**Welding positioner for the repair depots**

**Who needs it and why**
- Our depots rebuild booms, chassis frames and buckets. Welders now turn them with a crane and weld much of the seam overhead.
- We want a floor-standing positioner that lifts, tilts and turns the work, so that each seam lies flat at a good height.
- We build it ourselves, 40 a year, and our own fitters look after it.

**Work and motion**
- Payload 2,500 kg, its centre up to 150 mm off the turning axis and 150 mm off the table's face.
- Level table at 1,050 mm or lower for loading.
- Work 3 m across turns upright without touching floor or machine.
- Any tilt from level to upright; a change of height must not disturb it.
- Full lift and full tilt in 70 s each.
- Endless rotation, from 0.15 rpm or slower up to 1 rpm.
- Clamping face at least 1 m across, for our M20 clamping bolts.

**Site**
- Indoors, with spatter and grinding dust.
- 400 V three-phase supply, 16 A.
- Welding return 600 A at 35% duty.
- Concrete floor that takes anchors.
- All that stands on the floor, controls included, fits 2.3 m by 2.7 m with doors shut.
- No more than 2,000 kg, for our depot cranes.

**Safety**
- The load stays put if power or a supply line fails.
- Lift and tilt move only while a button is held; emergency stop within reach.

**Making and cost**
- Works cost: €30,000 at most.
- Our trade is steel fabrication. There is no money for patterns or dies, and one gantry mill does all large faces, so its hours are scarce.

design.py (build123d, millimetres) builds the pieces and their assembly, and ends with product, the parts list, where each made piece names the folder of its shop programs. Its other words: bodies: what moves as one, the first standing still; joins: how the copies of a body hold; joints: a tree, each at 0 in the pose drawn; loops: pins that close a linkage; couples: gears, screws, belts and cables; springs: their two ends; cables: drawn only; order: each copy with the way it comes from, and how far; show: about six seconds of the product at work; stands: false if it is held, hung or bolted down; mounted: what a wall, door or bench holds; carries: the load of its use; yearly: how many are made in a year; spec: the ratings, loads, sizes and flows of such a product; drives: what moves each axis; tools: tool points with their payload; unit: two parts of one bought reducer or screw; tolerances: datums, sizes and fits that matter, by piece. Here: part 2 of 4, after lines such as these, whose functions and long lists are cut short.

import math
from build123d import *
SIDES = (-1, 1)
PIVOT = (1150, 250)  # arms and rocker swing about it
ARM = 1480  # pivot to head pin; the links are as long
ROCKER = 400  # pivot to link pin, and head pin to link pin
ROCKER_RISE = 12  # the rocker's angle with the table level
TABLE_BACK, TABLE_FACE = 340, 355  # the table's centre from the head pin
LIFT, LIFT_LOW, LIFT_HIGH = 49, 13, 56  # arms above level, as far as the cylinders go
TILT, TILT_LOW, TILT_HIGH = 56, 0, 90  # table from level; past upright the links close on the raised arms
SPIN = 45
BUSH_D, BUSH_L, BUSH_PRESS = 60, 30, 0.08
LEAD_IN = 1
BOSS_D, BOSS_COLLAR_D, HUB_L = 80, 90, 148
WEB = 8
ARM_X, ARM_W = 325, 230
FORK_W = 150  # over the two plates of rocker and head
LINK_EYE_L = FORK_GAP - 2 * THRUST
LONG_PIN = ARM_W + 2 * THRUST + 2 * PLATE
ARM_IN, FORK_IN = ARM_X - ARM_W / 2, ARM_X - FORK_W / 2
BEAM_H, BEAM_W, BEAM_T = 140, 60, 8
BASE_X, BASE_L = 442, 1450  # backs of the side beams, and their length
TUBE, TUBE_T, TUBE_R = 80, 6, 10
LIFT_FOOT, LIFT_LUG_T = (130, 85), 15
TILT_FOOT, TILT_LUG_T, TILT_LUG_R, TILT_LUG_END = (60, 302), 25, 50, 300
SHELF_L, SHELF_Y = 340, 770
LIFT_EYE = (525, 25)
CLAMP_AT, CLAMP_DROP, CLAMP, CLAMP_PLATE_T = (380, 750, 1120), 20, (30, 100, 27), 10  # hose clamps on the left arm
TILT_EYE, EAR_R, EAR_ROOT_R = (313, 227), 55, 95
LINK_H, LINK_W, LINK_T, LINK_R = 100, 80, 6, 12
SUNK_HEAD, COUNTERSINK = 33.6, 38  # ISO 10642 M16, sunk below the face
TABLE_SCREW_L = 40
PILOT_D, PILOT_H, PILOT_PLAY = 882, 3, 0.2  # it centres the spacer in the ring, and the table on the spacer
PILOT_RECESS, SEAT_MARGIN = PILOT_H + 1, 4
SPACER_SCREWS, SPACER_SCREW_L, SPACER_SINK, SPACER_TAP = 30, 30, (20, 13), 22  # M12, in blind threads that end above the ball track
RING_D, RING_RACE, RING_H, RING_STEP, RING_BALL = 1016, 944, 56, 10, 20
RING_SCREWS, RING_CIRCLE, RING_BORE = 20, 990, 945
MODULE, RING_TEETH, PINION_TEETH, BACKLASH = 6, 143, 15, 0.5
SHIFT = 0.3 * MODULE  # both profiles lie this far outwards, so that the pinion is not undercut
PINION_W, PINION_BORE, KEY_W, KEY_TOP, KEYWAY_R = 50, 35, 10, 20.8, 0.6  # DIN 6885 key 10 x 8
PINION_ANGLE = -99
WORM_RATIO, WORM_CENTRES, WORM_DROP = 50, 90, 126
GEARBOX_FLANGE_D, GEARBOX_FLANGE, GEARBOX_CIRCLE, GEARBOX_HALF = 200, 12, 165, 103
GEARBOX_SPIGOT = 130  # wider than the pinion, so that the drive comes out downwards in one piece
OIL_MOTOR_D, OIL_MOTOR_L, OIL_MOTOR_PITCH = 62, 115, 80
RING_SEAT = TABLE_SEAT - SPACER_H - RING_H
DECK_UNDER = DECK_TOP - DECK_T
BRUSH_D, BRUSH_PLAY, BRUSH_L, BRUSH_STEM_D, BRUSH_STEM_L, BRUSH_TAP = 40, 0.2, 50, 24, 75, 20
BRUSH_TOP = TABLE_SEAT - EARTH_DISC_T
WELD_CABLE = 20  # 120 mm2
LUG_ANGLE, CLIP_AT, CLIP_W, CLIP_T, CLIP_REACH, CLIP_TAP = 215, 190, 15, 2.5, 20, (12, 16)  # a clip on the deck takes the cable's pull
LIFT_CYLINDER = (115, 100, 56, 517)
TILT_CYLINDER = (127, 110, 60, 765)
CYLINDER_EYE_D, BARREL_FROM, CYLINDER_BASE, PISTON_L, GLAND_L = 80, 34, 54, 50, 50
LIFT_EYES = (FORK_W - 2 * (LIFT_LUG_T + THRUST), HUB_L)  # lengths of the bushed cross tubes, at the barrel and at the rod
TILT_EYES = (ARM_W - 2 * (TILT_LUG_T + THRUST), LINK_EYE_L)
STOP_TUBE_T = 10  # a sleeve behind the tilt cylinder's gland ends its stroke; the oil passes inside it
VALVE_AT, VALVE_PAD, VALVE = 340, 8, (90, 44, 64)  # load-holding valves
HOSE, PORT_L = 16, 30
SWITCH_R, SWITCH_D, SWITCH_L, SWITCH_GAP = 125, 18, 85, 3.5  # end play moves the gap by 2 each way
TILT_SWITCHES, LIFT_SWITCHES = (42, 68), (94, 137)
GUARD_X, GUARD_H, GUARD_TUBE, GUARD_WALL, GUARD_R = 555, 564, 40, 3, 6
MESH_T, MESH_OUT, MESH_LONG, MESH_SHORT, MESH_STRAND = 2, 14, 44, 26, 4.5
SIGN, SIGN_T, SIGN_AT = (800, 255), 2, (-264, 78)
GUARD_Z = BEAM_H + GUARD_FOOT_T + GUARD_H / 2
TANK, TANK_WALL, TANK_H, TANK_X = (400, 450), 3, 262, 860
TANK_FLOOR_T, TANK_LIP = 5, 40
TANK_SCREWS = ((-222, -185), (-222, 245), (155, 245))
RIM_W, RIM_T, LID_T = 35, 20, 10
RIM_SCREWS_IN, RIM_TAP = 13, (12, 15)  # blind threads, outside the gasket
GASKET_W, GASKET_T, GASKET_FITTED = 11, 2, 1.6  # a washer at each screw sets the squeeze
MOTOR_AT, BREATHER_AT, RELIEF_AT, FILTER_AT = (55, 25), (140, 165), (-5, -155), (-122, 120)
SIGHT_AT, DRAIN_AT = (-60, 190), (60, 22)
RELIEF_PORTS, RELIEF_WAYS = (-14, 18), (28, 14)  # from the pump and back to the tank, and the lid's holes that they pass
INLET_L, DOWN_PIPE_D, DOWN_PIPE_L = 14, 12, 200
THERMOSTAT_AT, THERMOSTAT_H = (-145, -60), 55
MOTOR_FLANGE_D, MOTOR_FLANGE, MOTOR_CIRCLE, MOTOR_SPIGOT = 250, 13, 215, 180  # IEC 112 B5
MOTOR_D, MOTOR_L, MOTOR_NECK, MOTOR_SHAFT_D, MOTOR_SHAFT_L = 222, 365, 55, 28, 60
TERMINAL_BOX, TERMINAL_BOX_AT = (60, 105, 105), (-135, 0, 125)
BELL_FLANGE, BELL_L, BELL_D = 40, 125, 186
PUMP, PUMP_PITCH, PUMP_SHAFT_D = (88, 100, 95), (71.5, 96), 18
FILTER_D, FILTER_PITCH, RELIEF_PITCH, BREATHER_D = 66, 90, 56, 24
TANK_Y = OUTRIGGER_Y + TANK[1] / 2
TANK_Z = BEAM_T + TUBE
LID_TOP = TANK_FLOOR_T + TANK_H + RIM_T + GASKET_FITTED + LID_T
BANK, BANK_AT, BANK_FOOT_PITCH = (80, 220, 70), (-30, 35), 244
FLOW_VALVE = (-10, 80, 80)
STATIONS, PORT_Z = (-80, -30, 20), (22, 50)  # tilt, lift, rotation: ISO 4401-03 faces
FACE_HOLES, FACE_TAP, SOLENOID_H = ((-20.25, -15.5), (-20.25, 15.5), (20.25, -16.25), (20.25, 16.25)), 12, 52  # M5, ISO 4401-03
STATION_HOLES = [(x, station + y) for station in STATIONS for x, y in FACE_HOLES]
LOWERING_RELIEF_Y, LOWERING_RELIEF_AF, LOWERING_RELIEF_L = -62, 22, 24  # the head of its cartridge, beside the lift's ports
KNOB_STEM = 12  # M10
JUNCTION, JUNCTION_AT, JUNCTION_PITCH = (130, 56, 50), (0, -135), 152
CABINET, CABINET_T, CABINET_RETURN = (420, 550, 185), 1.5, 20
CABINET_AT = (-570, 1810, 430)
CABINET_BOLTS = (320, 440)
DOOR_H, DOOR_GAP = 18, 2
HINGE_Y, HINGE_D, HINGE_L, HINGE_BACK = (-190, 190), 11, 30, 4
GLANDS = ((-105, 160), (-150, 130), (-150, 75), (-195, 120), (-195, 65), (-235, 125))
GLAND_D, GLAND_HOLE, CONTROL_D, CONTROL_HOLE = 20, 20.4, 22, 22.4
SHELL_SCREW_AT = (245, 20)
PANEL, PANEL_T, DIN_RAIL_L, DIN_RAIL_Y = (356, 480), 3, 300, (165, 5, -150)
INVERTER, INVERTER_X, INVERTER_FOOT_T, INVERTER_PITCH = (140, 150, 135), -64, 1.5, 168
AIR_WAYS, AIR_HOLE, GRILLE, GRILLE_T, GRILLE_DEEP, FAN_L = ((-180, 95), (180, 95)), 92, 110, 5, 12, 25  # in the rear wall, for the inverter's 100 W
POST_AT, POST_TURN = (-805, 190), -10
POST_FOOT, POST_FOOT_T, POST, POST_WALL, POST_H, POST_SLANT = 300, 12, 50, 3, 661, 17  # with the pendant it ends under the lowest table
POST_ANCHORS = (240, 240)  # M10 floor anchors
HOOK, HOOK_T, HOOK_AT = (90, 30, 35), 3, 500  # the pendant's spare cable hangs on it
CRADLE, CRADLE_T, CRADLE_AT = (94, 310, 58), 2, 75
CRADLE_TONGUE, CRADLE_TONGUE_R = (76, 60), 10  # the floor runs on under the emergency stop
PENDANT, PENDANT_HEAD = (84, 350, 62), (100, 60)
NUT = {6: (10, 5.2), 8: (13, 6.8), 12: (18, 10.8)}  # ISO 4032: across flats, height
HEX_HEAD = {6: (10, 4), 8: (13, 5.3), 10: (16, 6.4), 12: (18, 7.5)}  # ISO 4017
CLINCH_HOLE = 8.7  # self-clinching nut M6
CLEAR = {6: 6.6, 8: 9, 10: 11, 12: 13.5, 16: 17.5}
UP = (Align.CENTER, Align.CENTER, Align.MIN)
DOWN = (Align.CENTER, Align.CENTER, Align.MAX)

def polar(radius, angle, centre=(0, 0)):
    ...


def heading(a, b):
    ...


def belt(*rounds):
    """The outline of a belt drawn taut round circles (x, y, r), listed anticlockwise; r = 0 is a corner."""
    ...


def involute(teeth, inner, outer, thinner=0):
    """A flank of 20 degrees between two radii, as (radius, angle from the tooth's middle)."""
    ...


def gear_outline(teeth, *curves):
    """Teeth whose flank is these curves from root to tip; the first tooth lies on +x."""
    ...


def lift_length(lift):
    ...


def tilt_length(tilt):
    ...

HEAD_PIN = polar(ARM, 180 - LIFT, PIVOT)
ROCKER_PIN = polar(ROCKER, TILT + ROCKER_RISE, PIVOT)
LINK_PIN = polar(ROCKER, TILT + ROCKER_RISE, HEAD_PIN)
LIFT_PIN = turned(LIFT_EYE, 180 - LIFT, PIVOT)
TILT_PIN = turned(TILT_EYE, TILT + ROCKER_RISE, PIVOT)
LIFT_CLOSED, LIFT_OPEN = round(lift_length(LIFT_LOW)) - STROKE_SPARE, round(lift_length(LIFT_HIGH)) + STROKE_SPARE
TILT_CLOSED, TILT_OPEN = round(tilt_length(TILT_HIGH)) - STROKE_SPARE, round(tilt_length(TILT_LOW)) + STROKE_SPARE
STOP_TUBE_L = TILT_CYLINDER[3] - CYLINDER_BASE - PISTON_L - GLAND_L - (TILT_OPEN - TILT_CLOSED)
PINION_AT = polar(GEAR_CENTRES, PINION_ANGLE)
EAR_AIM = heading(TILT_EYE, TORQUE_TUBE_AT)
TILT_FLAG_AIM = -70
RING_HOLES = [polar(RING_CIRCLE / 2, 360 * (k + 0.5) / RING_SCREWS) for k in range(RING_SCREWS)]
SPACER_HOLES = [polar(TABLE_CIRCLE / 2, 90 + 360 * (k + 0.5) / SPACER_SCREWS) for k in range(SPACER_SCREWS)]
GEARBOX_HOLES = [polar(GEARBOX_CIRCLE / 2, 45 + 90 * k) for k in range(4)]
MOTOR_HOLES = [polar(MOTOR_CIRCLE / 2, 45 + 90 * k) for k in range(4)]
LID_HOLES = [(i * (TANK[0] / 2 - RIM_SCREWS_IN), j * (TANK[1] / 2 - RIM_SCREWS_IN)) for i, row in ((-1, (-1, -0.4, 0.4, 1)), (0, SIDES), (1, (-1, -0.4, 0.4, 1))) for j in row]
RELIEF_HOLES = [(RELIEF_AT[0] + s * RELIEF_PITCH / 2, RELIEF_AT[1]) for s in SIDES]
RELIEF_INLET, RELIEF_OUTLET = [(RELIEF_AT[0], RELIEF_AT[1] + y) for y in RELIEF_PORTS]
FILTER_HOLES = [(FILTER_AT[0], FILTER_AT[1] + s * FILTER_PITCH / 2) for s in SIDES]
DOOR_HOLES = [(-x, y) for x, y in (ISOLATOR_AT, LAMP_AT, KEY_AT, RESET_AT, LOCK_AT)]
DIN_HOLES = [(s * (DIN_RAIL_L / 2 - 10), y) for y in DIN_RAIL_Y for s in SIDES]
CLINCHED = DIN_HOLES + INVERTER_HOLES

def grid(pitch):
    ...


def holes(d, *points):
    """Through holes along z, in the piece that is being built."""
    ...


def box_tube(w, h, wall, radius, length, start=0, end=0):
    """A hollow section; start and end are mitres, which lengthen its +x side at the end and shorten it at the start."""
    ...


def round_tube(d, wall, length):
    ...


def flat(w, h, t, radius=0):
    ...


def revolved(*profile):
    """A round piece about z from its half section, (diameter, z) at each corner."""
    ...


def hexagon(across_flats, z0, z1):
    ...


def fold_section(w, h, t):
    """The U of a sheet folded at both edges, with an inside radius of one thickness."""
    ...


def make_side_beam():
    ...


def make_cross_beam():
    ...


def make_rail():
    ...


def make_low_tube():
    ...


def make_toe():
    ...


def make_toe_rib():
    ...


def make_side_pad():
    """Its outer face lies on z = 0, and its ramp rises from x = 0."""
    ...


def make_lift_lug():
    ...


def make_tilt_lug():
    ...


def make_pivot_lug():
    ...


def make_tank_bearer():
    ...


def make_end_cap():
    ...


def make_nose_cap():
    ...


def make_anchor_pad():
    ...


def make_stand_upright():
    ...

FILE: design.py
# Tank: about the middle of its floor


def make_tank_floor():
    with BuildPart() as floor:
        with BuildSketch():
            with Locations((-TANK_LIP / 2, TANK_LIP / 2)):
                RectangleRounded(TANK[0] + TANK_LIP, TANK[1] + TANK_LIP, TANK_WALL)
        extrude(amount=TANK_FLOOR_T)
        holes(CLEAR[6] + 1, *TANK_SCREWS)
    return floor.part


def tank_wall():
    """Two walls of the tank, folded from one sheet."""
    x, y, t = TANK[0] / 2, TANK[1] / 2, TANK_WALL
    with BuildPart() as wall:
        with BuildSketch() as section:
            Polygon((-x, -y), (x, -y), (x, y - t), (x - t, y - t), (x - t, t - y), (-x, t - y), align=None)
            for corner, radius in (((x, -y), 2 * t), ((x - t, t - y), t)):
                fillet(section.vertices().sort_by_distance((*corner, 0))[0], radius)
        extrude(amount=TANK_H)
    return wall.part


def make_tank_front():
    return tank_wall()


def make_tank_back():
    with BuildPart() as wall:
        add(tank_wall())
        with Locations(*[Location((x, -TANK[1] / 2, z), (90, 0, 0)) for x, z in (SIGHT_AT, DRAIN_AT)]):
            Cylinder(GLAND_HOLE / 2, 4 * TANK_WALL, mode=Mode.SUBTRACT)
    return wall.part


def flat_frame(size, inset, width, t, radius):
    """A frame whose outer edge lies this far inside a rectangle."""
    with BuildPart() as frame:
        with BuildSketch():
            RectangleRounded(size[0] - 2 * inset, size[1] - 2 * inset, radius)
            RectangleRounded(size[0] - 2 * (inset + width), size[1] - 2 * (inset + width), 6, mode=Mode.SUBTRACT)
        extrude(amount=t)
    return frame.part


def make_tank_rim():
    with BuildPart() as rim:
        add(flat_frame(TANK, 0, RIM_W, RIM_T, TANK_WALL))
        with Locations(*[(x, y, RIM_T) for x, y in LID_HOLES]):
            Cylinder(4, RIM_TAP[0], align=DOWN, mode=Mode.SUBTRACT)
            Cylinder(3.4, RIM_TAP[1], align=DOWN, mode=Mode.SUBTRACT)
    return rim.part


def make_tank_gasket():
    return flat_frame(TANK, RIM_W - GASKET_W - 1, GASKET_W, GASKET_T, 12)


def make_tank_lid():
    with BuildPart() as lid:
        add(flat(*TANK, LID_T, 2 * TANK_WALL))
        holes(CLEAR[8] + 1, *LID_HOLES)
        holes(BELL_D + 2, MOTOR_AT)
        holes(12, *[(MOTOR_AT[0] + x, MOTOR_AT[1] + y) for x, y in MOTOR_HOLES])  # the bolts stay in the lid as studs
        holes(BREATHER_D, BREATHER_AT, THERMOSTAT_AT)
        holes(RELIEF_WAYS[0], RELIEF_INLET)
        holes(RELIEF_WAYS[1], RELIEF_OUTLET)
        holes(FILTER_D + 1, FILTER_AT)
        holes(8, *RELIEF_HOLES, *FILTER_HOLES)
    return lid.part


# Cabinet and control post


def make_cabinet_shell():
    w, h, d = CABINET
    with BuildPart() as shell:
        with BuildSketch(Plane.XZ):
            with Locations((0, d / 2)):
                RectangleRounded(w, d, 2 * CABINET_T)
                RectangleRounded(w - 2 * CABINET_T, d - 2 * CABINET_T, CABINET_T, mode=Mode.SUBTRACT)
            with Locations((0, d)):
                Rectangle(w - 2 * CABINET_RETURN, d, mode=Mode.SUBTRACT)
        extrude(amount=h / 2 - CABINET_T, both=True)
        holes(CLEAR[8], *grid(CABINET_BOLTS))
        with Locations(*[Location((w / 2, y, z), (0, 90, 0)) for y, z in GLANDS]):
            Cylinder(GLAND_HOLE / 2, 4 * CABINET_T, mode=Mode.SUBTRACT)
        with Locations(Location((w / 2, *SHELL_SCREW_AT), (0, 90, 0))):
            Cylinder(CLEAR[6] / 2, 4 * CABINET_T, mode=Mode.SUBTRACT)
        with Locations(*[(-w / 2, y, z) for y, z in AIR_WAYS]):
            Box(4 * CABINET_T, AIR_HOLE, AIR_HOLE, mode=Mode.SUBTRACT)
    return shell.part


def make_cabinet_end():
    return flat(CABINET[0], CABINET[2], CABINET_T, 2 * CABINET_T)


def make_cabinet_lip():
    """It carries the shell's returns on across the top and the bottom, for the door's seal."""
    return flat(CABINET[0] - 2 * CABINET_RETURN, CABINET_RETURN - CABINET_T, CABINET_T)


def make_cabinet_door():
    """Its face lies on z = 0, and its four edges are folded up."""
    w, h, _ = CABINET
    with BuildPart() as door:
        extrude(Plane.XZ * fold_section(w, DOOR_H, CABINET_T), amount=h / 2 - 2 * CABINET_T, both=True)
        extrude(Plane.YZ * fold_section(h, DOOR_H, CABINET_T), amount=w / 2 - 2 * CABINET_T, both=True)
        holes(CONTROL_HOLE, *DOOR_HOLES)
    return door.part


def make_mounting_panel():
    with BuildPart() as panel:
        add(flat(*PANEL, PANEL_T, 5))
        holes(CLEAR[8] + 1, *grid(CABINET_BOLTS))
        holes(CLINCH_HOLE, *CLINCHED)
    return panel.part


def make_post_foot():
    with BuildPart() as foot:
        add(flat(POST_FOOT, POST_FOOT, POST_FOOT_T, 8))
        holes(12, *grid(POST_ANCHORS))
        holes(12, (0, 0))  # vent
    return foot.part


def make_post():
    return box_tube(POST, POST, POST_WALL, 2 * POST_WALL, POST_H, end=-POST_SLANT)


def make_cradle():
    with BuildPart() as cradle:
        extrude(Plane.XZ * fold_section(CRADLE[0], CRADLE[2], CRADLE_T), amount=CRADLE[1] / 2, both=True)
        with Locations((0, -CRADLE[1] / 2)):
            add(flat(CRADLE_TONGUE[0], 2 * CRADLE_TONGUE[1], CRADLE_T, CRADLE_TONGUE_R))
    return cradle.part


def make_cable_hook():
    """A strip folded to a U, with one side against the post."""
    with BuildPart() as hook:
        extrude(Plane.XZ * fold_section(HOOK[0], HOOK[2], HOOK_T), amount=HOOK[1] / 2, both=True)
    return hook.part


# Bought: fasteners


def cap_screw(d, length):
    with BuildPart() as screw:
        Cylinder(d / 2, length, align=DOWN)
        Cylinder({5: 8.5, 8: 13, 12: 18}[d] / 2, d, align=UP)
        add(hexagon({5: 4, 8: 6, 12: 10}[d], d / 2, d), mode=Mode.SUBTRACT)
    return screw.part


def hex_bolt(d, length):
    with BuildPart() as bolt:
        Cylinder(d / 2, length, align=DOWN)
        add(hexagon(HEX_HEAD[d][0], 0, HEX_HEAD[d][1]))
    return bolt.part


def button_screw(length):
    with BuildPart() as screw:
        add(revolved((0, -length), (6, -length), (6, 0), (10.5, 0), (10.5, 0.5), (9.5, 1.3), (5, 3.3), (0, 3.3)))
        add(hexagon(4, 1.2, 3.3), mode=Mode.SUBTRACT)
    return screw.part


def nut(d, across_flats, height):
    with BuildPart() as piece:
        add(hexagon(across_flats, 0, height))
        holes(d, (0, 0))
    return piece.part


def washer(bore, d, t):
    return round_tube(d, (d - bore) / 2, t)


def make_motor_nut():
    with BuildPart() as piece:
        add(nut(12, *NUT[12]))
        add(revolved((12, NUT[12][1]), (17, NUT[12][1]), (14.4, 14.4), (12, 14.4)))  # nylon insert
    return piece.part


def make_rail_nut():
    return revolved((6, -0.9), (CLINCH_HOLE, -0.9), (CLINCH_HOLE, 0), (11, 0), (11, 4), (6, 4))


def make_table_screw():
    with BuildPart() as screw:
        add(revolved((0, -TABLE_SCREW_L), (16, -TABLE_SCREW_L), (16, 8 - SUNK_HEAD / 2), (SUNK_HEAD - 1, -0.5), (SUNK_HEAD - 1, 0), (0, 0)))
        add(hexagon(10, -5, 0), mode=Mode.SUBTRACT)
    return screw.part


def make_grease_nipple():
    with BuildPart() as nipple:
        add(revolved((0, -5.5), (6, -5.5), (6, 3), (4.9, 4.4), (4.9, 5.8), (6.5, 6.8), (6.5, 7.9), (3.2, 10.5), (0, 10.5)))
        add(hexagon(7, 0, 3))
    return nipple.part


# Bought: cylinders, along +x from the barrel's pin, with their valves on the -y side


def along_x(start):
    return Location((start, 0, 0), (0, 90, 0))


def hose_tail(place):
    """A swivel nut and crimped ferrule along the z of place, in the piece that is being built."""
    with Locations(place):
        Cylinder(HOSE / 2 + 2, PORT_L, align=UP)
        add(hexagon(HOSE + 6, 0, 12))


def cross_tube(length):
    """A cylinder's eye, which takes a bush from each end."""
    with BuildPart() as eye:
        Cylinder(CYLINDER_EYE_D / 2, length)
        holes(BUSH_D, (0, 0))
        chamfer(eye.edges().filter_by(GeomType.CIRCLE), LEAD_IN)
    return eye.part


def barrel(tube, bore, rod, length, eye, stop_tube=0):
    with BuildPart() as piece:
        with Locations(along_x(BARREL_FROM)):
            Cylinder(tube / 2, length - BARREL_FROM, align=UP)
        chamfer(piece.edges().filter_by(GeomType.CIRCLE), 7)
        add(cross_tube(eye))
        with Locations((VALVE_AT, -tube / 2, 0)):
            Box(VALVE[0], 2 * VALVE_PAD, VALVE[2])
        with Locations(Location((VALVE_AT, -tube / 2, 0), (0, 90, 0))):
            Cylinder(6, length - GLAND_L - VALVE_AT, align=UP)  # oil pipes to the two ends
            Cylinder(6, VALVE_AT - CYLINDER_BASE, align=DOWN)
        with Locations(along_x(CYLINDER_BASE)):
            Cylinder(bore / 2, length - GLAND_L - CYLINDER_BASE - stop_tube, align=UP, mode=Mode.SUBTRACT)
            if stop_tube:
                Cylinder(bore / 2 - STOP_TUBE_T, length - GLAND_L - CYLINDER_BASE, align=UP, mode=Mode.SUBTRACT)
            Cylinder(rod / 2 + 0.05, length, align=UP, mode=Mode.SUBTRACT)
        with Locations(*[Location((VALVE_AT + x, -tube / 2 - VALVE_PAD, z), (-90, 0, 0)) for x, z in VALVE_HOLES]):
            Cylinder(4, 14, align=UP, mode=Mode.SUBTRACT)
    return piece.part


def piston_rod(bore, rod, closed):
    """Drawn from the eye's pin backwards."""
    with BuildPart() as piece:
        with Locations(along_x(CYLINDER_BASE - closed)):
            Cylinder(bore / 2 - 0.05, PISTON_L, align=UP)
            Cylinder(rod / 2, closed - CYLINDER_BASE, align=UP)
        holes(CYLINDER_EYE_D, (0, 0))
    return piece.part


VALVE_HOLES = [(-30, -22), (30, 22)]


def make_lift_barrel():
    return barrel(*LIFT_CYLINDER, LIFT_EYES[0])


def make_lift_rod():
    return piston_rod(*LIFT_CYLINDER[1:3], LIFT_CLOSED)


def make_lift_rod_eye():
    return cross_tube(LIFT_EYES[1])


def make_tilt_barrel():
    return barrel(*TILT_CYLINDER, TILT_EYES[0], STOP_TUBE_L)


def make_tilt_rod():
    return piston_rod(*TILT_CYLINDER[1:3], TILT_CLOSED)


def make_tilt_rod_eye():
    return cross_tube(TILT_EYES[1])


VALVE_PORTS = (-16, 16)


def make_holding_valve():
    """It lies on the barrel's pad at z = 0, with its hoses toward +x and its cartridges toward -x."""
    with BuildPart() as valve:
        Box(VALVE[0], VALVE[2], VALVE[1], align=UP)
        for y in VALVE_PORTS:
            hose_tail(Location((VALVE[0] / 2, y, VALVE[1] - 14), (0, 90, 0)))
            with Locations(Location((-VALVE[0] / 2, y, VALVE[1] / 2 + 3), (0, -90, 0))):
                add(hexagon(24, 0, 14))
        holes(CLEAR[8], *VALVE_HOLES)
    return valve.part


# Bought: slewing ring, worm gearbox and oil motor


def make_ring_outer():
    with BuildPart() as ring:
        add(round_tube(RING_D, (RING_D - RING_BORE) / 2, RING_H - RING_STEP))
        with Locations((0, 0, RING_H / 2)):
            Torus(RING_RACE / 2, RING_BALL / 2 + 0.05, mode=Mode.SUBTRACT)  # raceway
        holes(CLEAR[12], *RING_HOLES)
        with PolarLocations(RING_D / 2 - 1, 2):
            with Locations(Location((0, 0, RING_H / 2), (0, 90, 0))):
                Cylinder(4, 11, align=UP)  # grease nipples
    return ring.part


def make_ring_inner():
    middle = MODULE * RING_TEETH / 2 + SHIFT
    with BuildPart() as ring:
        with BuildSketch(Plane.XY.offset(RING_STEP)):
            Circle(RING_RACE / 2)
            add(gear_outline(RING_TEETH, involute(RING_TEETH, middle - 0.8 * MODULE, middle + 1.25 * MODULE)), mode=Mode.SUBTRACT)
        extrude(amount=RING_H - RING_STEP)
        with Locations((0, 0, RING_H)):
            Cylinder(PILOT_D / 2, PILOT_RECESS, align=DOWN, mode=Mode.SUBTRACT)
            with Locations(*SPACER_HOLES):
                Cylinder(6, SPACER_TAP, align=DOWN, mode=Mode.SUBTRACT)
        with Locations((0, 0, RING_H / 2)):
            Torus(RING_RACE / 2 - 0.01, RING_BALL / 2)  # the row of balls
        add(make_ring_seal(), mode=Mode.SUBTRACT)
    return ring.part


def make_ring_seal():
    top = RING_H - RING_STEP
    return revolved((RING_RACE + 12, top + 0.1), (RING_RACE + 12, top + 2), (RING_RACE + 2, top + 6), (RING_RACE - 6, top + 6), (RING_RACE - 6, top + 3), (RING_RACE + 2, top + 3))


def along_worm(y):
    """On the worm's axis, with z pointing rearwards. The gearbox's flange lies at z = 0."""
    return Location((WORM_CENTRES, y, -WORM_DROP), (-90, 0, 0))


WHEEL_D, WHEEL_W, WORM_D, OUTPUT_D = 146, 36, 32, 45
PINION_SEAT = RING_SEAT + RING_H - PILOT_RECESS - 1 - PINION_W - DECK_UNDER  # the pinion passes under the spacer's pilot
OIL_MOTOR_SHAFT = (16, 28)


def make_gearbox_case():
    with BuildPart() as case:
        Cylinder(GEARBOX_FLANGE_D / 2, GEARBOX_FLANGE, align=DOWN)
        Cylinder(GEARBOX_SPIGOT / 2 - 0.03, 6, align=UP)
        chamfer(case.edges().group_by(Axis.Z)[-1], LEAD_IN)
        Cylinder(65, WORM_DROP + 65, align=DOWN)
        with Locations((0, 0, -WORM_DROP)):
            Cylinder(GEARBOX_HALF - 8, 96)
            with Locations(*[(0, 0, z) for z in (-36, -12, 12, 36)]):
                Cylinder(GEARBOX_HALF, 5)  # cooling ribs
        with Locations(along_worm(0)):
            Cylinder(46, 2 * GEARBOX_HALF)
        with Locations(along_worm(7 - GEARBOX_HALF), along_worm(GEARBOX_HALF - 7)):
            Box(104, 104, 14)
        with Locations((0, 0, -WORM_DROP)):
            Cylinder(WHEEL_D / 2 + 2, WHEEL_W + 2, mode=Mode.SUBTRACT)
        with Locations((0, 0, -WORM_DROP - 50)):
            Cylinder(OUTPUT_D / 2 + 0.05, 200, align=UP, mode=Mode.SUBTRACT)
        with Locations(along_worm(0)):
            Cylinder(WORM_D / 2 + 0.05, 2 * GEARBOX_HALF, mode=Mode.SUBTRACT)
        with Locations(along_worm(-GEARBOX_HALF)):
            Cylinder(36, 8, align=UP, mode=Mode.SUBTRACT)
            with GridLocations(80, 80, 2, 2):
                Cylinder(4, 10, align=UP, mode=Mode.SUBTRACT)
        with Locations(along_worm(GEARBOX_HALF)), GridLocations(OIL_MOTOR_PITCH, 0, 2, 1):
            Cylinder(4, 14, align=DOWN, mode=Mode.SUBTRACT)
        with Locations(*GEARBOX_HOLES):
            Cylinder(CLEAR[10] / 2, GEARBOX_FLANGE, align=DOWN, mode=Mode.SUBTRACT)
    return case.part


def make_gearbox_cap():
    with BuildPart() as cap:
        Cylinder(36, 8, align=UP)
    return cap.part


def make_worm_wheel():
    """The wheel on the output shaft."""
    end = PINION_SEAT + PINION_W - 2
    with BuildPart() as shaft:
        low, high = -WORM_DROP - WHEEL_W / 2, -WORM_DROP + WHEEL_W / 2
        add(revolved((0, -WORM_DROP - 49), (OUTPUT_D, -WORM_DROP - 49), (OUTPUT_D, low), (WHEEL_D, low), (WHEEL_D, high), (OUTPUT_D, high), (OUTPUT_D, PINION_SEAT),
                     (PINION_BORE - 0.02, PINION_SEAT), (PINION_BORE - 0.02, end - 1), (PINION_BORE - 2, end), (10, end), (10, end - 25), (0, end - 25)))
        with BuildSketch(Plane.XY.offset(PINION_SEAT + 4)):
            with Locations((KEY_TOP - 4.3, 0)):
                RectangleRounded(8, KEY_W - 0.02, KEYWAY_R)
        extrude(amount=40)  # key
    return shaft.part


def make_worm():
    with BuildPart() as worm:
        Cylinder(WORM_D / 2, 2 * GEARBOX_HALF - 12, align=DOWN)
        Cylinder(OIL_MOTOR_SHAFT[0] / 2, OIL_MOTOR_SHAFT[1], align=DOWN, mode=Mode.SUBTRACT)
        Box(10.3, 5, OIL_MOTOR_SHAFT[1], align=(Align.MIN, Align.CENTER, Align.MAX), mode=Mode.SUBTRACT)
    return worm.part


OIL_MOTOR_PORTS = (OIL_MOTOR_L - 48, OIL_MOTOR_L - 18)


def make_oil_motor():
    with BuildPart() as motor:
        extrude(belt((-OIL_MOTOR_PITCH / 2, 0, 10), (0, 0, OIL_MOTOR_D / 2 + 2), (OIL_MOTOR_PITCH / 2, 0, 10), (0, 0, OIL_MOTOR_D / 2 + 2)), amount=10)
        Cylinder(OIL_MOTOR_D / 2, OIL_MOTOR_L, align=UP)
        for z in OIL_MOTOR_PORTS:
            hose_tail(Location((0, OIL_MOTOR_D / 2 - 3, z), (-90, 0, 0)))
        Cylinder(OIL_MOTOR_SHAFT[0] / 2 + 0.05, 70, align=UP, mode=Mode.SUBTRACT)
        holes(CLEAR[8], *[(s * OIL_MOTOR_PITCH / 2, 0) for s in SIDES])
    return motor.part


def make_oil_motor_shaft():
    with BuildPart() as shaft:
        Cylinder(OIL_MOTOR_SHAFT[0] / 2 - 0.01, OIL_MOTOR_SHAFT[1], align=DOWN)
        Cylinder(OIL_MOTOR_SHAFT[0] / 2 - 0.01, 69.95, align=UP)
        with Locations((7.5, 0, -OIL_MOTOR_SHAFT[1] / 2)):
            Box(5, 4.98, 16)
    return shaft.part


# Bought: power pack. The motor's flange lies at z = 0 and its shaft points down


def make_motor_housing():
    with BuildPart() as housing:
        Cylinder(MOTOR_FLANGE_D / 2, MOTOR_FLANGE, align=UP)
        Cylinder(MOTOR_SPIGOT / 2, 4, align=DOWN)
        Cylinder(MOTOR_SPIGOT / 2, MOTOR_NECK, align=UP)
        with BuildSketch(Plane.XY.offset(MOTOR_NECK)):
            Circle(MOTOR_D * 0.44)
            with PolarLocations(MOTOR_D * 0.45, 36):
                Rectangle(MOTOR_D * 0.1, 3.5)
        extrude(amount=MOTOR_L * 0.75 - MOTOR_NECK)
        with Locations(TERMINAL_BOX_AT):
            Box(TERMINAL_BOX[0] + 20, *TERMINAL_BOX[1:])
            with Locations((-TERMINAL_BOX[0] / 2 - 6, 0, 0)):
                Box(8, TERMINAL_BOX[1] + 4, TERMINAL_BOX[2] + 4)
            with Locations(Location((-10, TERMINAL_BOX[1] / 2, 0), (-90, 0, 0))):
                Cylinder(13, 20, align=UP)  # gland
        holes(15, *MOTOR_HOLES)
        holes(MOTOR_SHAFT_D + 0.2, (0, 0))
    return housing.part


def make_motor_cowl():
    with BuildPart() as cowl:
        with Locations((0, 0, MOTOR_L)):
            Cylinder(MOTOR_D / 2 + 1, MOTOR_L * 0.25, align=DOWN)
        fillet(cowl.edges().group_by(Axis.Z)[-1], 18)
        with Locations((0, 0, MOTOR_L - 8)):
            Cylinder(MOTOR_D * 0.43, MOTOR_L, align=DOWN, mode=Mode.SUBTRACT)
        with BuildSketch(Plane.XY.offset(MOTOR_L)):
            for radius in (84, 70, 56, 42, 28):
                Circle(radius + 3.5)
                Circle(radius - 3.5, mode=Mode.SUBTRACT)
            with PolarLocations(0, 3):
                Rectangle(MOTOR_D, 8, mode=Mode.SUBTRACT)
        extrude(amount=-8, mode=Mode.SUBTRACT)  # air grille
    return cowl.part


def make_motor_shaft():
    with BuildPart() as shaft:
        Cylinder(MOTOR_SHAFT_D / 2, MOTOR_SHAFT_L, align=DOWN)
        Cylinder(MOTOR_SHAFT_D / 2, MOTOR_L - 24, align=UP)
        with Locations((MOTOR_SHAFT_D / 2 - 0.5, 0, -MOTOR_SHAFT_L / 2 - 3)):
            Box(7, 7.98, 50)
        with Locations((0, 0, MOTOR_L - 40)):
            with PolarLocations(40, 7):
                Box(60, 3, 30)  # fan
    return shaft.part


def make_bell_housing():
    with BuildPart() as bell:
        add(revolved((MOTOR_SPIGOT + 0.05, 0), (MOTOR_FLANGE_D, 0), (MOTOR_FLANGE_D, -BELL_FLANGE), (BELL_D, -BELL_FLANGE), (BELL_D, -BELL_FLANGE - LID_T),
                     (140, -BELL_L), (36.5, -BELL_L), (36.5, 16 - BELL_L), (130, 16 - BELL_L), (170, -BELL_FLANGE), (MOTOR_SPIGOT + 0.05, -6)))
        holes(CLEAR[12], *MOTOR_HOLES)
        with Locations(*[(x, y, -BELL_L) for x, y in grid(PUMP_PITCH)]):
            Cylinder(4, 14, align=UP, mode=Mode.SUBTRACT)
    return bell.part


def make_coupling():
    with BuildPart() as coupling:
        add(revolved((MOTOR_SHAFT_D + 0.02, -28), (56, -28), (56, -58), (65, -58), (65, -76), (56, -76), (56, -104), (PUMP_SHAFT_D + 0.02, -104),
                     (PUMP_SHAFT_D + 0.02, -76), (0, -76), (0, -MOTOR_SHAFT_L), (MOTOR_SHAFT_D + 0.02, -MOTOR_SHAFT_L)))
        with Locations((0, 0, -MOTOR_SHAFT_L)):
            Box(MOTOR_SHAFT_D / 2 + 3.3, 8, 40, align=(Align.MIN, Align.CENTER, Align.MIN), mode=Mode.SUBTRACT)
        with Locations((0, 0, -76)):
            Box(PUMP_SHAFT_D / 2 + 2.8, 6, 40, align=(Align.MIN, Align.CENTER, Align.MAX), mode=Mode.SUBTRACT)
    return coupling.part


def make_gear_pump():
    """Its flange lies at z = 0; the suction strainer hangs under it."""
    with BuildPart() as pump:
        with BuildSketch():
            RectangleRounded(PUMP_PITCH[0] + 18, PUMP_PITCH[1] + 18, 9)
        extrude(amount=-14)
        with BuildSketch():
            RectangleRounded(PUMP[0], PUMP[1], 36)
        extrude(amount=-PUMP[2])
        Cylinder(18.2, 5, align=UP)
        hose_tail(Location((2 - PUMP[0] / 2, 0, -PUMP[2] / 2), (0, -90, 0)))
        with Locations((0, 0, -PUMP[2])):
            Cylinder(13, 20, align=DOWN)
            with Locations((0, 0, -20)):
                Cylinder(32, 80, align=DOWN)
        with Locations((0, 0, 5)):
            Cylinder(PUMP_SHAFT_D / 2 + 0.05, 70, align=DOWN, mode=Mode.SUBTRACT)
        holes(CLEAR[8], *grid(PUMP_PITCH))
    return pump.part


def make_pump_shaft():
    with BuildPart() as shaft:
        with Locations((0, 0, BELL_L - 76)):
            Cylinder(PUMP_SHAFT_D / 2, BELL_L - 11.05, align=DOWN)
        with Locations((PUMP_SHAFT_D / 2 - 0.5, 0, BELL_L - 90)):
            Box(6, 5.98, 22)
    return shaft.part


RELIEF, GAUGE_AT, GAUGE_THREAD = (76, 72, 44), (0, -18), 13.157  # G1/4


def make_relief_block():
    """The pump's hose screws onto an adaptor in its underside, below the lid; the lid bears no pressure."""
    with BuildPart() as block:
        Box(*RELIEF, align=UP)
        with Locations((0, RELIEF_PORTS[0])):
            Cylinder(HOSE / 2 + 1, INLET_L, align=DOWN)
        hose_tail(Location((0, RELIEF_PORTS[0], -INLET_L), (180, 0, 0)))
        with Locations((0, RELIEF_PORTS[1])):
            Cylinder(DOWN_PIPE_D / 2, DOWN_PIPE_L, align=DOWN)  # it ends under the oil
        hose_tail(Location((-RELIEF[0] / 2, 14, RELIEF[2] / 2), (0, -90, 0)))
        with Locations(Location((0, RELIEF[1] / 2, RELIEF[2] / 2), (-90, 0, 0))):
            add(hexagon(22, 0, 24))
        holes(CLEAR[8], *[(s * RELIEF_PITCH / 2, 0) for s in SIDES])
        with Locations((*GAUGE_AT, RELIEF[2])):
            Cylinder(GAUGE_THREAD / 2, 14, align=DOWN, mode=Mode.SUBTRACT)
    return block.part


def make_pressure_gauge():
    with BuildPart() as gauge:
        Cylinder(GAUGE_THREAD / 2, 12, align=DOWN)
        add(hexagon(14, 0, 22))
        with Locations(Location((0, 0, 50), (90, 0, 0))):
            Cylinder(31.5, 22)
    return gauge.part


def make_return_filter():
    with BuildPart() as housing:
        extrude(belt((-FILTER_PITCH / 2, 0, 11), (0, 0, 38), (FILTER_PITCH / 2, 0, 11), (0, 0, 38)), amount=10)
        Cylinder(FILTER_D / 2, 44, align=UP)
        Cylinder(FILTER_D / 2, 130, align=DOWN)
        Cylinder(12, 220, align=DOWN)
        add(hexagon(27, 44, 54))
        hose_tail(Location((0, FILTER_D / 2 - 3, 26), (-90, 0, 0)))
        holes(CLEAR[8], *[(s * FILTER_PITCH / 2, 0) for s in SIDES])
    return housing.part


def make_breather():
    return revolved((14, -14), (24, -14), (24, 0), (34, 0), (34, 14), (48, 14), (48, 36), (42, 42), (0, 42), (0, 30), (14, 30))


def make_thermostat():
    with BuildPart() as thermostat:
        add(revolved((0, -180), (12, -180), (12, -14), (BREATHER_D, -14), (BREATHER_D, 0), (28, 0), (28, THERMOSTAT_H - 4), (20, THERMOSTAT_H), (0, THERMOSTAT_H)))
        add(hexagon(30, 0, 12))
    return thermostat.part


def make_sight_glass():
    with BuildPart() as glass:
        Cylinder(GLAND_D / 2, 11, align=DOWN)
        add(hexagon(27, 0, 8))
    return glass.part


DRAIN_L = 16


def make_drain_socket():
    return washer(GLAND_D, 30, DRAIN_L)


def make_screw_plug():
    with BuildPart() as plug:
        add(revolved((0, -14), (GLAND_D, -14), (GLAND_D, 0), (25, 0), (25, 4), (0, 4)))
        add(hexagon(10, -4, 4), mode=Mode.SUBTRACT)
    return plug.part


# Bought: valve bank, junction box, switches and clamps

BANK_PORTS = [(1, STATIONS[0]), (-1, STATIONS[1]), (1, STATIONS[1]), (-1, STATIONS[2]), (1, 75)]  # side and station: tilt, both lift cylinders, rotation, supply


def make_manifold():
    with BuildPart() as block:
        Box(*BANK, align=UP)
        Box(40, BANK_FOOT_PITCH + 22, 8, align=UP)
        for s, y in BANK_PORTS:
            for z in PORT_Z:
                hose_tail(Location((s * BANK[0] / 2, y, z), (0, s * 90, 0)))
        with Locations(Location((-BANK[0] / 2, LOWERING_RELIEF_Y, PORT_Z[1]), (0, -90, 0))):
            add(hexagon(LOWERING_RELIEF_AF, 0, LOWERING_RELIEF_L))
        with Locations((*FLOW_VALVE[:2], BANK[2])):
            add(hexagon(36, 0, FLOW_VALVE[2]))
        with Locations((*FLOW_VALVE[:2], BANK[2] + FLOW_VALVE[2])):
            Cylinder(5, KNOB_STEM + 4, align=DOWN, mode=Mode.SUBTRACT)
        with Locations(*[(x, y, BANK[2]) for x, y in STATION_HOLES]):
            Cylinder(2.5, FACE_TAP, align=DOWN, mode=Mode.SUBTRACT)
        holes(CLEAR[8], *[(0, s * BANK_FOOT_PITCH / 2) for s in SIDES])
    return block.part


COIL_X, PLUG_TOP = 72, 78


def make_solenoid_valve():
    with BuildPart() as valve:
        Box(70, 46, SOLENOID_H, align=UP)
        with Locations(Location((0, 0, 27), (0, 90, 0))):
            Cylinder(22, 190)  # coils
            Cylinder(13, 215)
        with Locations(*[(s * COIL_X, 0, PLUG_TOP) for s in SIDES]):
            Box(28, 28, 34, align=DOWN)  # keyed plugs, EN 175301-803
        holes(5.5, *FACE_HOLES)
    return valve.part


def make_flow_knob():
    with BuildPart() as knob:
        with BuildSketch():
            Circle(34)
            with PolarLocations(40, 6):
                Circle(11, mode=Mode.SUBTRACT)
        extrude(amount=24)
        Cylinder(5, KNOB_STEM, align=DOWN)
    return knob.part


def make_junction_box():
    with BuildPart() as box:
        add(flat(*JUNCTION, 6))
        add(flat(JUNCTION_PITCH + 22, 26, 6, 6))
        holes(CLEAR[8], *[(s * JUNCTION_PITCH / 2, 0) for s in SIDES])
    return box.part


def make_limit_switch():
    """Its sensing face lies at z = 0."""
    return revolved((0, 0), (SWITCH_D - 2, 0), (SWITCH_D, 1), (SWITCH_D, SWITCH_L - 5), (10, SWITCH_L - 5), (10, SWITCH_L), (0, SWITCH_L))


CLAMP_WAYS, CLAMP_LEVEL = (36, 17, -20), 13


def make_hose_clamp():
    with BuildPart() as clamp:
        Box(*CLAMP, align=UP)
        for y, d in zip(CLAMP_WAYS, (HOSE, HOSE, WELD_CABLE)):
            with Locations(Location((0, y, CLAMP_LEVEL), (0, 90, 0))):
                Cylinder(d / 2 + 0.5, CLAMP[0], mode=Mode.SUBTRACT)
        holes(CLEAR[8], (0, 0))
    return clamp.part


def make_cable_lug():
    with BuildPart() as lug:
        with BuildSketch():
            with Locations((8, 0)):
                SlotOverall(46, 30)
        extrude(amount=4)
        with Locations(Location((24, 0, 2), (0, 90, 0))):
            Cylinder(WELD_CABLE / 2 + 1, 30, align=UP)
        holes(CLEAR[10], (0, 0))
    return lug.part


CLIP_LEVEL = WELD_CABLE / 2 + CLIP_T


def make_cable_clip():
    """It lies on z = 0 and holds the cable along x."""
    with BuildPart() as clip:
        with Locations(Location((0, 0, CLIP_LEVEL), (0, 90, 0))):
            Cylinder(CLIP_LEVEL, CLIP_W)
        Box(CLIP_W, CLIP_REACH + CLIP_W / 2, CLIP_T, align=(Align.CENTER, Align.MAX, Align.MIN))
        with Locations(Location((0, 0, CLIP_LEVEL), (0, 90, 0))):
            Cylinder(WELD_CABLE / 2 - 0.1, CLIP_W, mode=Mode.SUBTRACT)
        holes(CLEAR[6], (0, -CLIP_REACH))
    return clip.part


STUD_FOOT, EYELET_T, LOCK_WASHER_T = 2, 1, 0.8


def make_earth_stud():
    return revolved((0, 0), (12, 0), (12, STUD_FOOT), (6, STUD_FOOT), (6, 14), (0, 14))


def make_earth_lug():
    with BuildPart() as lug:
        with BuildSketch():
            with Locations((5, 0)):
                SlotOverall(22, 12)
        extrude(amount=EYELET_T)
        with Locations(Location((12, 0, 2.5), (0, 90, 0))):
            Cylinder(3.5, 10, align=UP)
        holes(6.4, (0, 0))
    return lug.part


SADDLE_BORE = 26


def make_loom_saddle():
    """It is stuck on at z = 0, and holds the door's wires along y."""
    with BuildPart() as saddle:
        Box(30, 30, 3, align=UP)
        with Locations(Location((0, 0, SADDLE_BORE / 2 + 3), (90, 0, 0))):
            Cylinder(SADDLE_BORE / 2 + 1.5, 8)
            Cylinder(SADDLE_BORE / 2, 8, mode=Mode.SUBTRACT)
    return saddle.part

def make_mesh():
    w, h = BASE_L - 2 * GUARD_TUBE, GUARD_H - 2 * GUARD_TUBE
    share = 1 - MESH_STRAND * math.hypot(MESH_LONG, MESH_SHORT) / (MESH_LONG * MESH_SHORT)
    a, b = share * MESH_LONG / 2, share * MESH_SHORT / 2
    columns, rows = int((w / 2 - a - 2) / (MESH_LONG / 2)), int((h / 2 - b - 2) / (MESH_SHORT / 2))
    centres = [(i * MESH_LONG / 2, j * MESH_SHORT / 2) for i in range(-columns, columns + 1) for j in range(-rows, rows + 1) if (i + j) % 2]
    openings = [Wire.make_polygon([(x - a, y), (x, y + b), (x + a, y), (x, y - b)]) for x, y in centres]
    with BuildPart() as mesh:
        extrude(Face(Wire.make_rect(w, h), openings), amount=MESH_T, dir=(0, 0, 1))
    return mesh.part


# Bought: cabinet fittings and switchgear. Panel parts seat on z = 0


def make_cable_gland():
    with BuildPart() as gland:
        add(revolved((0, -8), (GLAND_D, -8), (GLAND_D, 0), (21, 0), (21, 8), (24, 8), (24, 20), (17, 27), (0, 27)))
        add(hexagon(25, 0, 6.5))
        add(hexagon(25, 8, 17))
        holes(13.4, (0, 0))
    return gland.part


def make_air_filter():
    body = AIR_HOLE - 0.4
    with BuildPart() as grille:
        add(flat(GRILLE, GRILLE, GRILLE_T, 6))
        Box(body, body, GRILLE_DEEP, align=DOWN)
        with Locations((0, 0, -CABINET_T - 0.05)):
            Box(body + 1.4, 20, 1.5, align=DOWN)  # barbs
        Box(body - 3, body - 3, GRILLE_DEEP, align=DOWN, mode=Mode.SUBTRACT)
        with GridLocations(10, 0, 8, 1):
            Box(6, body - 10, GRILLE_T, align=UP, mode=Mode.SUBTRACT)
    return grille.part


def make_filter_fan():
    with BuildPart() as fan:
        add(make_air_filter())
        with BuildSketch(Plane.XY.offset(-GRILLE_DEEP)):
            Rectangle(AIR_HOLE - 0.4, AIR_HOLE - 0.4)
            Circle(AIR_HOLE / 2 - 3, mode=Mode.SUBTRACT)
            Circle(16)
            with PolarLocations(0, 2, 45, 180):
                Rectangle(AIR_HOLE, 3)
        extrude(amount=-FAN_L)
    return fan.part


def panel_part(head_d, head_h, behind):
    """A 22 mm control with its contact block."""
    return revolved((0, head_h), (head_d - 4, head_h), (head_d, head_h - 2), (head_d, 0), (CONTROL_D, 0), (CONTROL_D, -14), (CONTROL_D - 1, -14), (CONTROL_D - 1, -behind), (0, -behind))


def make_isolator():
    with BuildPart() as switch:
        add(panel_part(30, 6, 70))
        add(flat(66, 66, 22, 6))
    return switch.part


def make_isolator_knob():
    with BuildPart() as knob:
        Cylinder(27, 8, align=UP)
        Box(14, 54, 26, align=UP)
    return knob.part


def make_pilot_lamp():
    return panel_part(29, 16, 45)


def make_reset_button():
    return panel_part(29, 12, 45)


def make_key_switch():
    with BuildPart() as switch:
        add(panel_part(29, 18, 45))
        Box(3, 22, 42, align=UP)
    return switch.part


TONGUE_Z, TONGUE_T = -DOOR_H - DOOR_GAP - CABINET_T - 0.05, 4


def make_lock_housing():
    return revolved((12.1, 5), (26, 5), (28, 3), (28, 0), (CONTROL_D, 0), (CONTROL_D, TONGUE_Z + 0.2), (12.1, TONGUE_Z + 0.2))


def make_lock_spindle():
    with BuildPart() as spindle:
        with Locations((0, 0, TONGUE_Z)):
            Cylinder(6, 4 - TONGUE_Z, align=UP)
            Box(8, 8, TONGUE_T - 0.2, align=DOWN)
            with Locations((0, 0, -TONGUE_T)):
                Cylinder(3, 13, align=UP, mode=Mode.SUBTRACT)
        with Locations((0, 0, 4)):
            Box(7, 7, 6, align=UP)
    return spindle.part


def make_lock_tongue():
    """Both its edges are bent away as ramps, which draw the door onto its seal."""
    half = [(6, 0), (19, -7), (19, -7 - TONGUE_T / 2), (6, -TONGUE_T)]
    with BuildPart() as tongue:
        with BuildSketch(Plane(origin=(-34, 0, TONGUE_Z), x_dir=(0, 1, 0), z_dir=(1, 0, 0))):
            Polygon(*half[::-1], *[(-y, z) for y, z in half], align=None)
        extrude(amount=44)
        Box(8.05, 8.05, 100, mode=Mode.SUBTRACT)
    return tongue.part


def hinge_half(way):
    """Along z, with the leaf that is welded on toward -x and -way * y."""
    with BuildPart() as half:
        Cylinder(HINGE_D / 2, HINGE_L, align=UP if way > 0 else DOWN)
        with Locations((-HINGE_D / 2 - 0.5, 0, 0)):
            Box(3.5, 19, HINGE_L, align=(Align.MIN, Align.MAX if way > 0 else Align.MIN, Align.MIN if way > 0 else Align.MAX))
        Cylinder(3.05 if way > 0 else 3, 21 if way > 0 else 20, align=UP, mode=Mode.SUBTRACT if way > 0 else Mode.ADD)
    return half.part


def make_hinge_pin():
    return hinge_half(-1)


def make_hinge_socket():
    return hinge_half(1)


DIN_H = 7.5  # top-hat rail 35 x 7.5, EN 60715


def make_din_rail():
    with BuildPart() as rail:
        with BuildSketch(Plane.YZ):
            Polygon((-13.5, 0), (13.5, 0), (13.5, DIN_H - 1), (17.5, DIN_H - 1), (17.5, DIN_H), (12.5, DIN_H), (12.5, 1), (-12.5, 1), (-12.5, DIN_H), (-17.5, DIN_H),
                    (-17.5, DIN_H - 1), (-13.5, DIN_H - 1), align=None)
        extrude(amount=DIN_RAIL_L / 2, both=True)
        holes(CLEAR[6], *[(x, 0) for x, _ in DIN_HOLES[:2]])
    return rail.part


def rail_unit(w, h, d, poles):
    """Switchgear that clips on the top-hat rail, with its screw terminals above and below."""
    with BuildPart() as unit:
        with Locations((0, 0, 4.5)):
            Box(w, h, 0.7 * d, align=UP)
            Box(w, 45, d, align=UP)
        Box(w, 33.8, DIN_H, align=UP, mode=Mode.SUBTRACT)
        with Locations((0, 0, DIN_H)):
            Box(w, 35, 1.05, align=DOWN, mode=Mode.SUBTRACT)
        with Locations((0, 0, 4.5 + 0.7 * d)), GridLocations(w / poles, h - 14, poles, 2):
            Cylinder(min(3.5, w / poles / 3), 8, mode=Mode.SUBTRACT)
    return unit.part


# Width, height, depth and poles; then the rail and the place along it
SWITCHGEAR = {
    "Fuse holder": ((54, 80, 65, 3), [(0, -102)]),
    "Overload breaker": ((45, 90, 78, 3), [(0, -48)]),
    "Contactor": ((45, 77, 86, 3), [(0, 4), (0, 54)]),
    "Mains terminals": ((56, 60, 48, 7), [(0, 112)]),
    "Inverter": ((*INVERTER, 9), [(1, INVERTER_X)]),
    "Power supply": ((40, 125, 113, 4), [(1, 33)]),
    "Safety relay": ((22.5, 99, 114, 3), [(1, 70)]),
    "Relay module": ((50, 80, 94, 8), [(1, 112)]),
    "Terminal strip": ((250, 58, 44, 48), [(2, 0)]),
}


def make_inverter():
    """It hangs on the rail, and its two feet are screwed to the panel."""
    with BuildPart() as inverter:
        add(rail_unit(*SWITCHGEAR["Inverter"][0]))
        for s in SIDES:
            with Locations((0, s * (INVERTER[1] / 2 - 4))):
                Box(30, 8, 5, align=UP)
            with Locations((0, s * (INVERTER_PITCH / 2 - 2))):
                Box(30, 20, INVERTER_FOOT_T, align=UP)
            holes(CLEAR[6], (0, s * INVERTER_PITCH / 2))
    return inverter.part


# Bought: pendant. It lies on z = 0 with its cable toward +y


def make_pendant_case():
    with BuildPart() as case:
        Box(*PENDANT, align=UP)
        fillet(case.edges().filter_by(Axis.Y), 12)
        with BuildSketch(Plane.XZ.offset(PENDANT[1] / 2)):
            with Locations((0, PENDANT[2] / 2)):
                RectangleRounded(PENDANT_HEAD[0], PENDANT[2], 24)
        extrude(amount=PENDANT_HEAD[1])
        with Locations(Location((0, PENDANT[1] / 2, PENDANT[2] / 2), (-90, 0, 0))):
            Cone(18, 9, PENDANT_SLEEVE, align=UP)
    return case.part


PENDANT_SLEEVE = 110
PENDANT_BUTTONS = [(s * 17, y) for y in (-125, -50, 25, 100) for s in SIDES]  # start and run-on, then lift, tilt and rotation both ways
SPEED_KNOB_AT = 140


def make_pendant_face():
    return flat(PENDANT[0] - 20, PENDANT[1] - 30, 2, 6)


def make_pendant_button():
    return revolved((0, 0), (27, 0), (27, 5), (23, 8), (0, 8))


def make_speed_knob():
    return revolved((0, 0), (28, 0), (28, 3), (24, 3), (22, 16), (0, 16))


def make_stop_button():
    return revolved((0, 0), (24, 0), (24, 14), (38, 14), (38, 22), (28, 28), (0, 30))


# Frames


def side(point=(0, 0), angle=0):
    """A frame in the plane of motion: its x and y lie in that plane, its z runs across the machine."""
    return Plane.YZ.location * Pos(*point) * Rot(0, 0, angle)


def astride(frame, x, width):
    """For a piece that is drawn from z = 0 to width, and whose middle lies at x across the machine."""
    return frame * Pos(0, 0, x - width / 2)


def facing(frame, x, way):
    """For a piece that seats at x across the machine, with its z toward way."""
    return frame * Pos(0, 0, x) * Rot(0 if way > 0 else 180, 0, 0)


def laid(origin, z_dir, x_dir=(0, 0, 1)):
    return Plane(origin=origin, x_dir=x_dir, z_dir=z_dir).location


def web(frame, start, end, x):
    """For a web between side plates: its face runs from start to end."""
    return frame * Pos((start[0] + end[0]) / 2, (start[1] + end[1]) / 2, x) * Rot(0, 0, heading(start, end)) * Rot(90, 0, 0)


def pair(width, t):
    """Where the four plates lie that stand two by two, width over all, about the middles of the arms: left outer to right outer."""
    return [s * ARM_X + k * (width - t) / 2 for s in SIDES for k in SIDES]


def spot(frame, *point):
    return [round(v, 3) for v in (frame * Pos(*point)).position]


def aim(frame, *way):
    return [round(v, 6) for v in (frame * Pos(*way)).position - frame.position]


WORLD = Location()
ARMS = side(PIVOT, 180 - LIFT)
ROCK = side(PIVOT, TILT + ROCKER_RISE)
LINKS = side(ROCKER_PIN, 180 - LIFT)
HEAD = side(HEAD_PIN, TILT)
LIFT_RAM, TILT_RAM = side(LIFT_FOOT, heading(LIFT_FOOT, LIFT_PIN)), side(TILT_FOOT, heading(TILT_FOOT, TILT_PIN))
LIFT_END, TILT_END = LIFT_RAM * Pos(lift_length(LIFT), 0), TILT_RAM * Pos(tilt_length(TILT), 0)
AXIS = Pos(0, *HEAD_PIN) * Rot(TILT, 0, 0) * Pos(0, TABLE_BACK, 0)  # z along the table's axis, from the level of the head pin
TURN = AXIS * Rot(0, 0, SPIN)
GEARBOX = AXIS * Pos(*PINION_AT, DECK_UNDER)
PINION = GEARBOX * Rot(0, 0, PINION_ANGLE + (SPIN - PINION_ANGLE) * RING_TEETH / PINION_TEETH)
OIL_MOTOR = GEARBOX * along_worm(GEARBOX_HALF)
HOLDER = AXIS * Pos(0, 0, DECK_UNDER)
EARTH_LUG = AXIS * Pos(0, 0, BRUSH_TOP - BRUSH_L - BRUSH_STEM_L - 4) * Rot(0, 0, LUG_ANGLE)
CLIP = HOLDER * Rot(0, 0, LUG_ANGLE) * Location((CLIP_AT, 0, 0), (180, 0, 0))
COVER = LINKS * laid((0, -LINK_H / 2, 0), (0, -1, 0), (0, 0, -1))
GUARDS = [laid((s * GUARD_X, BASE_L / 2, GUARD_Z), (s, 0, 0), (0, s, 0)) for s in SIDES]  # x along, y up, z outwards
SIGN_PLACE = GUARDS[1] * Pos(*SIGN_AT, MESH_OUT)
PACK = Pos(TANK_X, TANK_Y, TANK_Z)
LID = PACK * Pos(0, 0, LID_TOP)
MOTOR = LID * Pos(*MOTOR_AT, BELL_FLANGE)
FILTER = LID * Pos(*FILTER_AT) * Rot(0, 0, 90)
SIGHT, DRAIN = [PACK * laid((-x, TANK[1] / 2, TANK_FLOOR_T + z), (0, 1, 0)) for x, z in (SIGHT_AT, DRAIN_AT)]
SHELF = Pos(0, SHELF_Y, BEAM_H + WEB)
VALVE_BANK = SHELF * Pos(*BANK_AT)
BOX = laid(CABINET_AT, (-1, 0, 0), (0, -1, 0))
DOOR = BOX * Pos(0, 0, CABINET[2] + DOOR_GAP + DOOR_H)
PANEL_FACE = BOX * Pos(0, 0, CABINET_T + NUT[8][1] + PANEL_T)
HINGES = [BOX * Pos(CABINET[0] / 2 + HINGE_D / 2 + 0.5, y, CABINET[2] - HINGE_BACK) * Rot(-90, 0, 0) for y in HINGE_Y]
SHELL_SCREW = BOX * Location((CABINET[0] / 2, *SHELL_SCREW_AT), (0, 90, 0))
AIR_PLACES = [BOX * Location((-CABINET[0] / 2, y, z), (0, -90, 0)) for y, z in AIR_WAYS]
GLAND_PLACES = [BOX * Location((CABINET[0] / 2, y, z), (0, 90, 0)) for y, z in GLANDS]
EARTH_POINTS = [Location((CABINET_AT[0] + TUBE / 2 - TUBE_R, 1400, TANK_Z), (0, 0, 90)),  # base, cabinet and door
                BOX * laid((CABINET[0] / 2 - CABINET_T, -40, 90), (-1, 0, 0), (0, 0, -1)), DOOR * laid((120, -120, -CABINET_T), (0, 0, -1), (1, 0, 0))]
SADDLES = [BOX * laid((CABINET[0] / 2 - CABINET_T, 60, 125), (-1, 0, 0), (0, 0, 1)), DOOR * laid((155, 150, -CABINET_T), (0, 0, -1), (-1, 0, 0))]
STATION = Pos(*POST_AT) * Rot(0, 0, POST_TURN)
CRADLE_PLACE = STATION * Pos(0, 0, POST_FOOT_T + POST_H) * Rot(-POST_SLANT, 0, 0) * Pos(0, CRADLE_AT, 0)
PENDANT_PLACE = CRADLE_PLACE * Pos(0, (PENDANT[1] - CRADLE[1]) / 2, CRADLE_T)
BRACKET_X = -ARM_X - LONG_PIN / 2 - WEB
SWITCHES = [facing(side(polar(SWITCH_R, angle, PIVOT)), -ARM_X - reach / 2 - SWITCH_GAP, -1) for angles, reach in ((TILT_SWITCHES, FORK_W), (LIFT_SWITCHES, ARM_W)) for angle in angles]
CLAMPS = [facing(ARMS * Pos(x, CLAMP_DROP), CLAMP_PLATE_T - ARM_IN, 1) for x in CLAMP_AT]
VALVES = [frame * Pos(VALVE_AT, -tube / 2 - VALVE_PAD, x) * Rot(90, 0, 0) for frame, tube, x in
          ((LIFT_RAM, LIFT_CYLINDER[0], -ARM_X), (LIFT_RAM, LIFT_CYLINDER[0], ARM_X), (TILT_RAM, TILT_CYLINDER[0], 0))]
FEET = [(s, y, end) for s in SIDES for y, end in ((0, 1), (BASE_L, -1))]

# Each pin: its name, the body whose plates hold it, and the place of its flag
PINS = [
    *[(f"Long pin-{k + 1}", "base", facing(side(PIVOT, -90), s * (ARM_X + LONG_PIN / 2), s)) for k, s in enumerate(SIDES)],
    ("Middle pin-1", "base", facing(side(TILT_FOOT, TILT_FLAG_AIM), ARM_W / 2, 1)),
    *[(f"Middle pin-{k + 2}", "arms", facing(ARMS * Pos(*LIFT_EYE), s * (ARM_X + ARM_W / 2), s)) for k, s in enumerate(SIDES)],
    *[(f"Middle pin-{k + 4}", "arms", facing(side(HEAD_PIN, -LIFT), s * (ARM_X + ARM_W / 2), s)) for k, s in enumerate(SIDES)],
    *[(f"Short pin-{k + 1}", "base", facing(side(LIFT_FOOT), s * FORK_IN, -s)) for k, s in enumerate(SIDES)],
    ("Short pin-3", "rocker", facing(ROCK * Pos(*TILT_EYE) * Rot(0, 0, EAR_AIM), FORK_W / 2, 1)),
    *[(f"Short pin-{k + 4}", "rocker", facing(ROCK * Pos(ROCKER, 0) * Rot(0, 0, 180), s * (ARM_X + FORK_W / 2), s)) for k, s in enumerate(SIDES)],
    *[(f"Short pin-{k + 6}", "head", facing(side(LINK_PIN, TILT + 90), s * (ARM_X + FORK_W / 2), s)) for k, s in enumerate(SIDES)],
]
HUBS = [frame * Pos(0, 0, s * ARM_X) * Rot(0, 0, angle) for frame, angle in ((ROCK, 0), (HEAD, 60)) for s in SIDES]
EYES = [LINKS * Pos(x, 0, s * ARM_X) for s in SIDES for x in (0, ARM)]
RAM_EYES = [*[(f"{name}-{i}", frame * Pos(0, 0, s * ARM_X), length) for i, s in enumerate(SIDES, 1)
              for name, frame, length in zip(("Lift barrel", "Lift rod eye"), (LIFT_RAM, LIFT_END), LIFT_EYES)],
            *zip(("Tilt barrel-1", "Tilt rod eye-1"), (TILT_RAM, TILT_END), TILT_EYES)]

# Each bush: the copy that it is pressed into, and its place
BUSHES = [
    *[(f"Pivot boss-{2 * i + j + 1}", facing(ARMS, s * ARM_X + k * ARM_W / 2, k)) for i, s in enumerate(SIDES) for j, k in enumerate(SIDES)],
    *[(f"Hub-{i + 1}", facing(hub, k * HUB_L / 2, k)) for i, hub in enumerate(HUBS) for k in SIDES],
    *[(f"Link eye-{i + 1}", facing(eye, k * LINK_EYE_L / 2, k)) for i, eye in enumerate(EYES) for k in SIDES],
    *[(seat, facing(eye, k * length / 2, k)) for seat, eye, length in RAM_EYES for k in SIDES],
]

if __name__ == "__main__":
    side_beam, cross_beam, rail, low_tube, toe, toe_rib, side_pad = make_side_beam(), make_cross_beam(), make_rail(), make_low_tube(), make_toe(), make_toe_rib(), make_side_pad()
    lift_lug, tilt_lug, pivot_lug, tank_bearer = make_lift_lug(), make_tilt_lug(), make_pivot_lug(), make_tank_bearer()
    end_cap, nose_cap, anchor_pad, upright = make_end_cap(), make_nose_cap(), make_anchor_pad(), make_stand_upright()
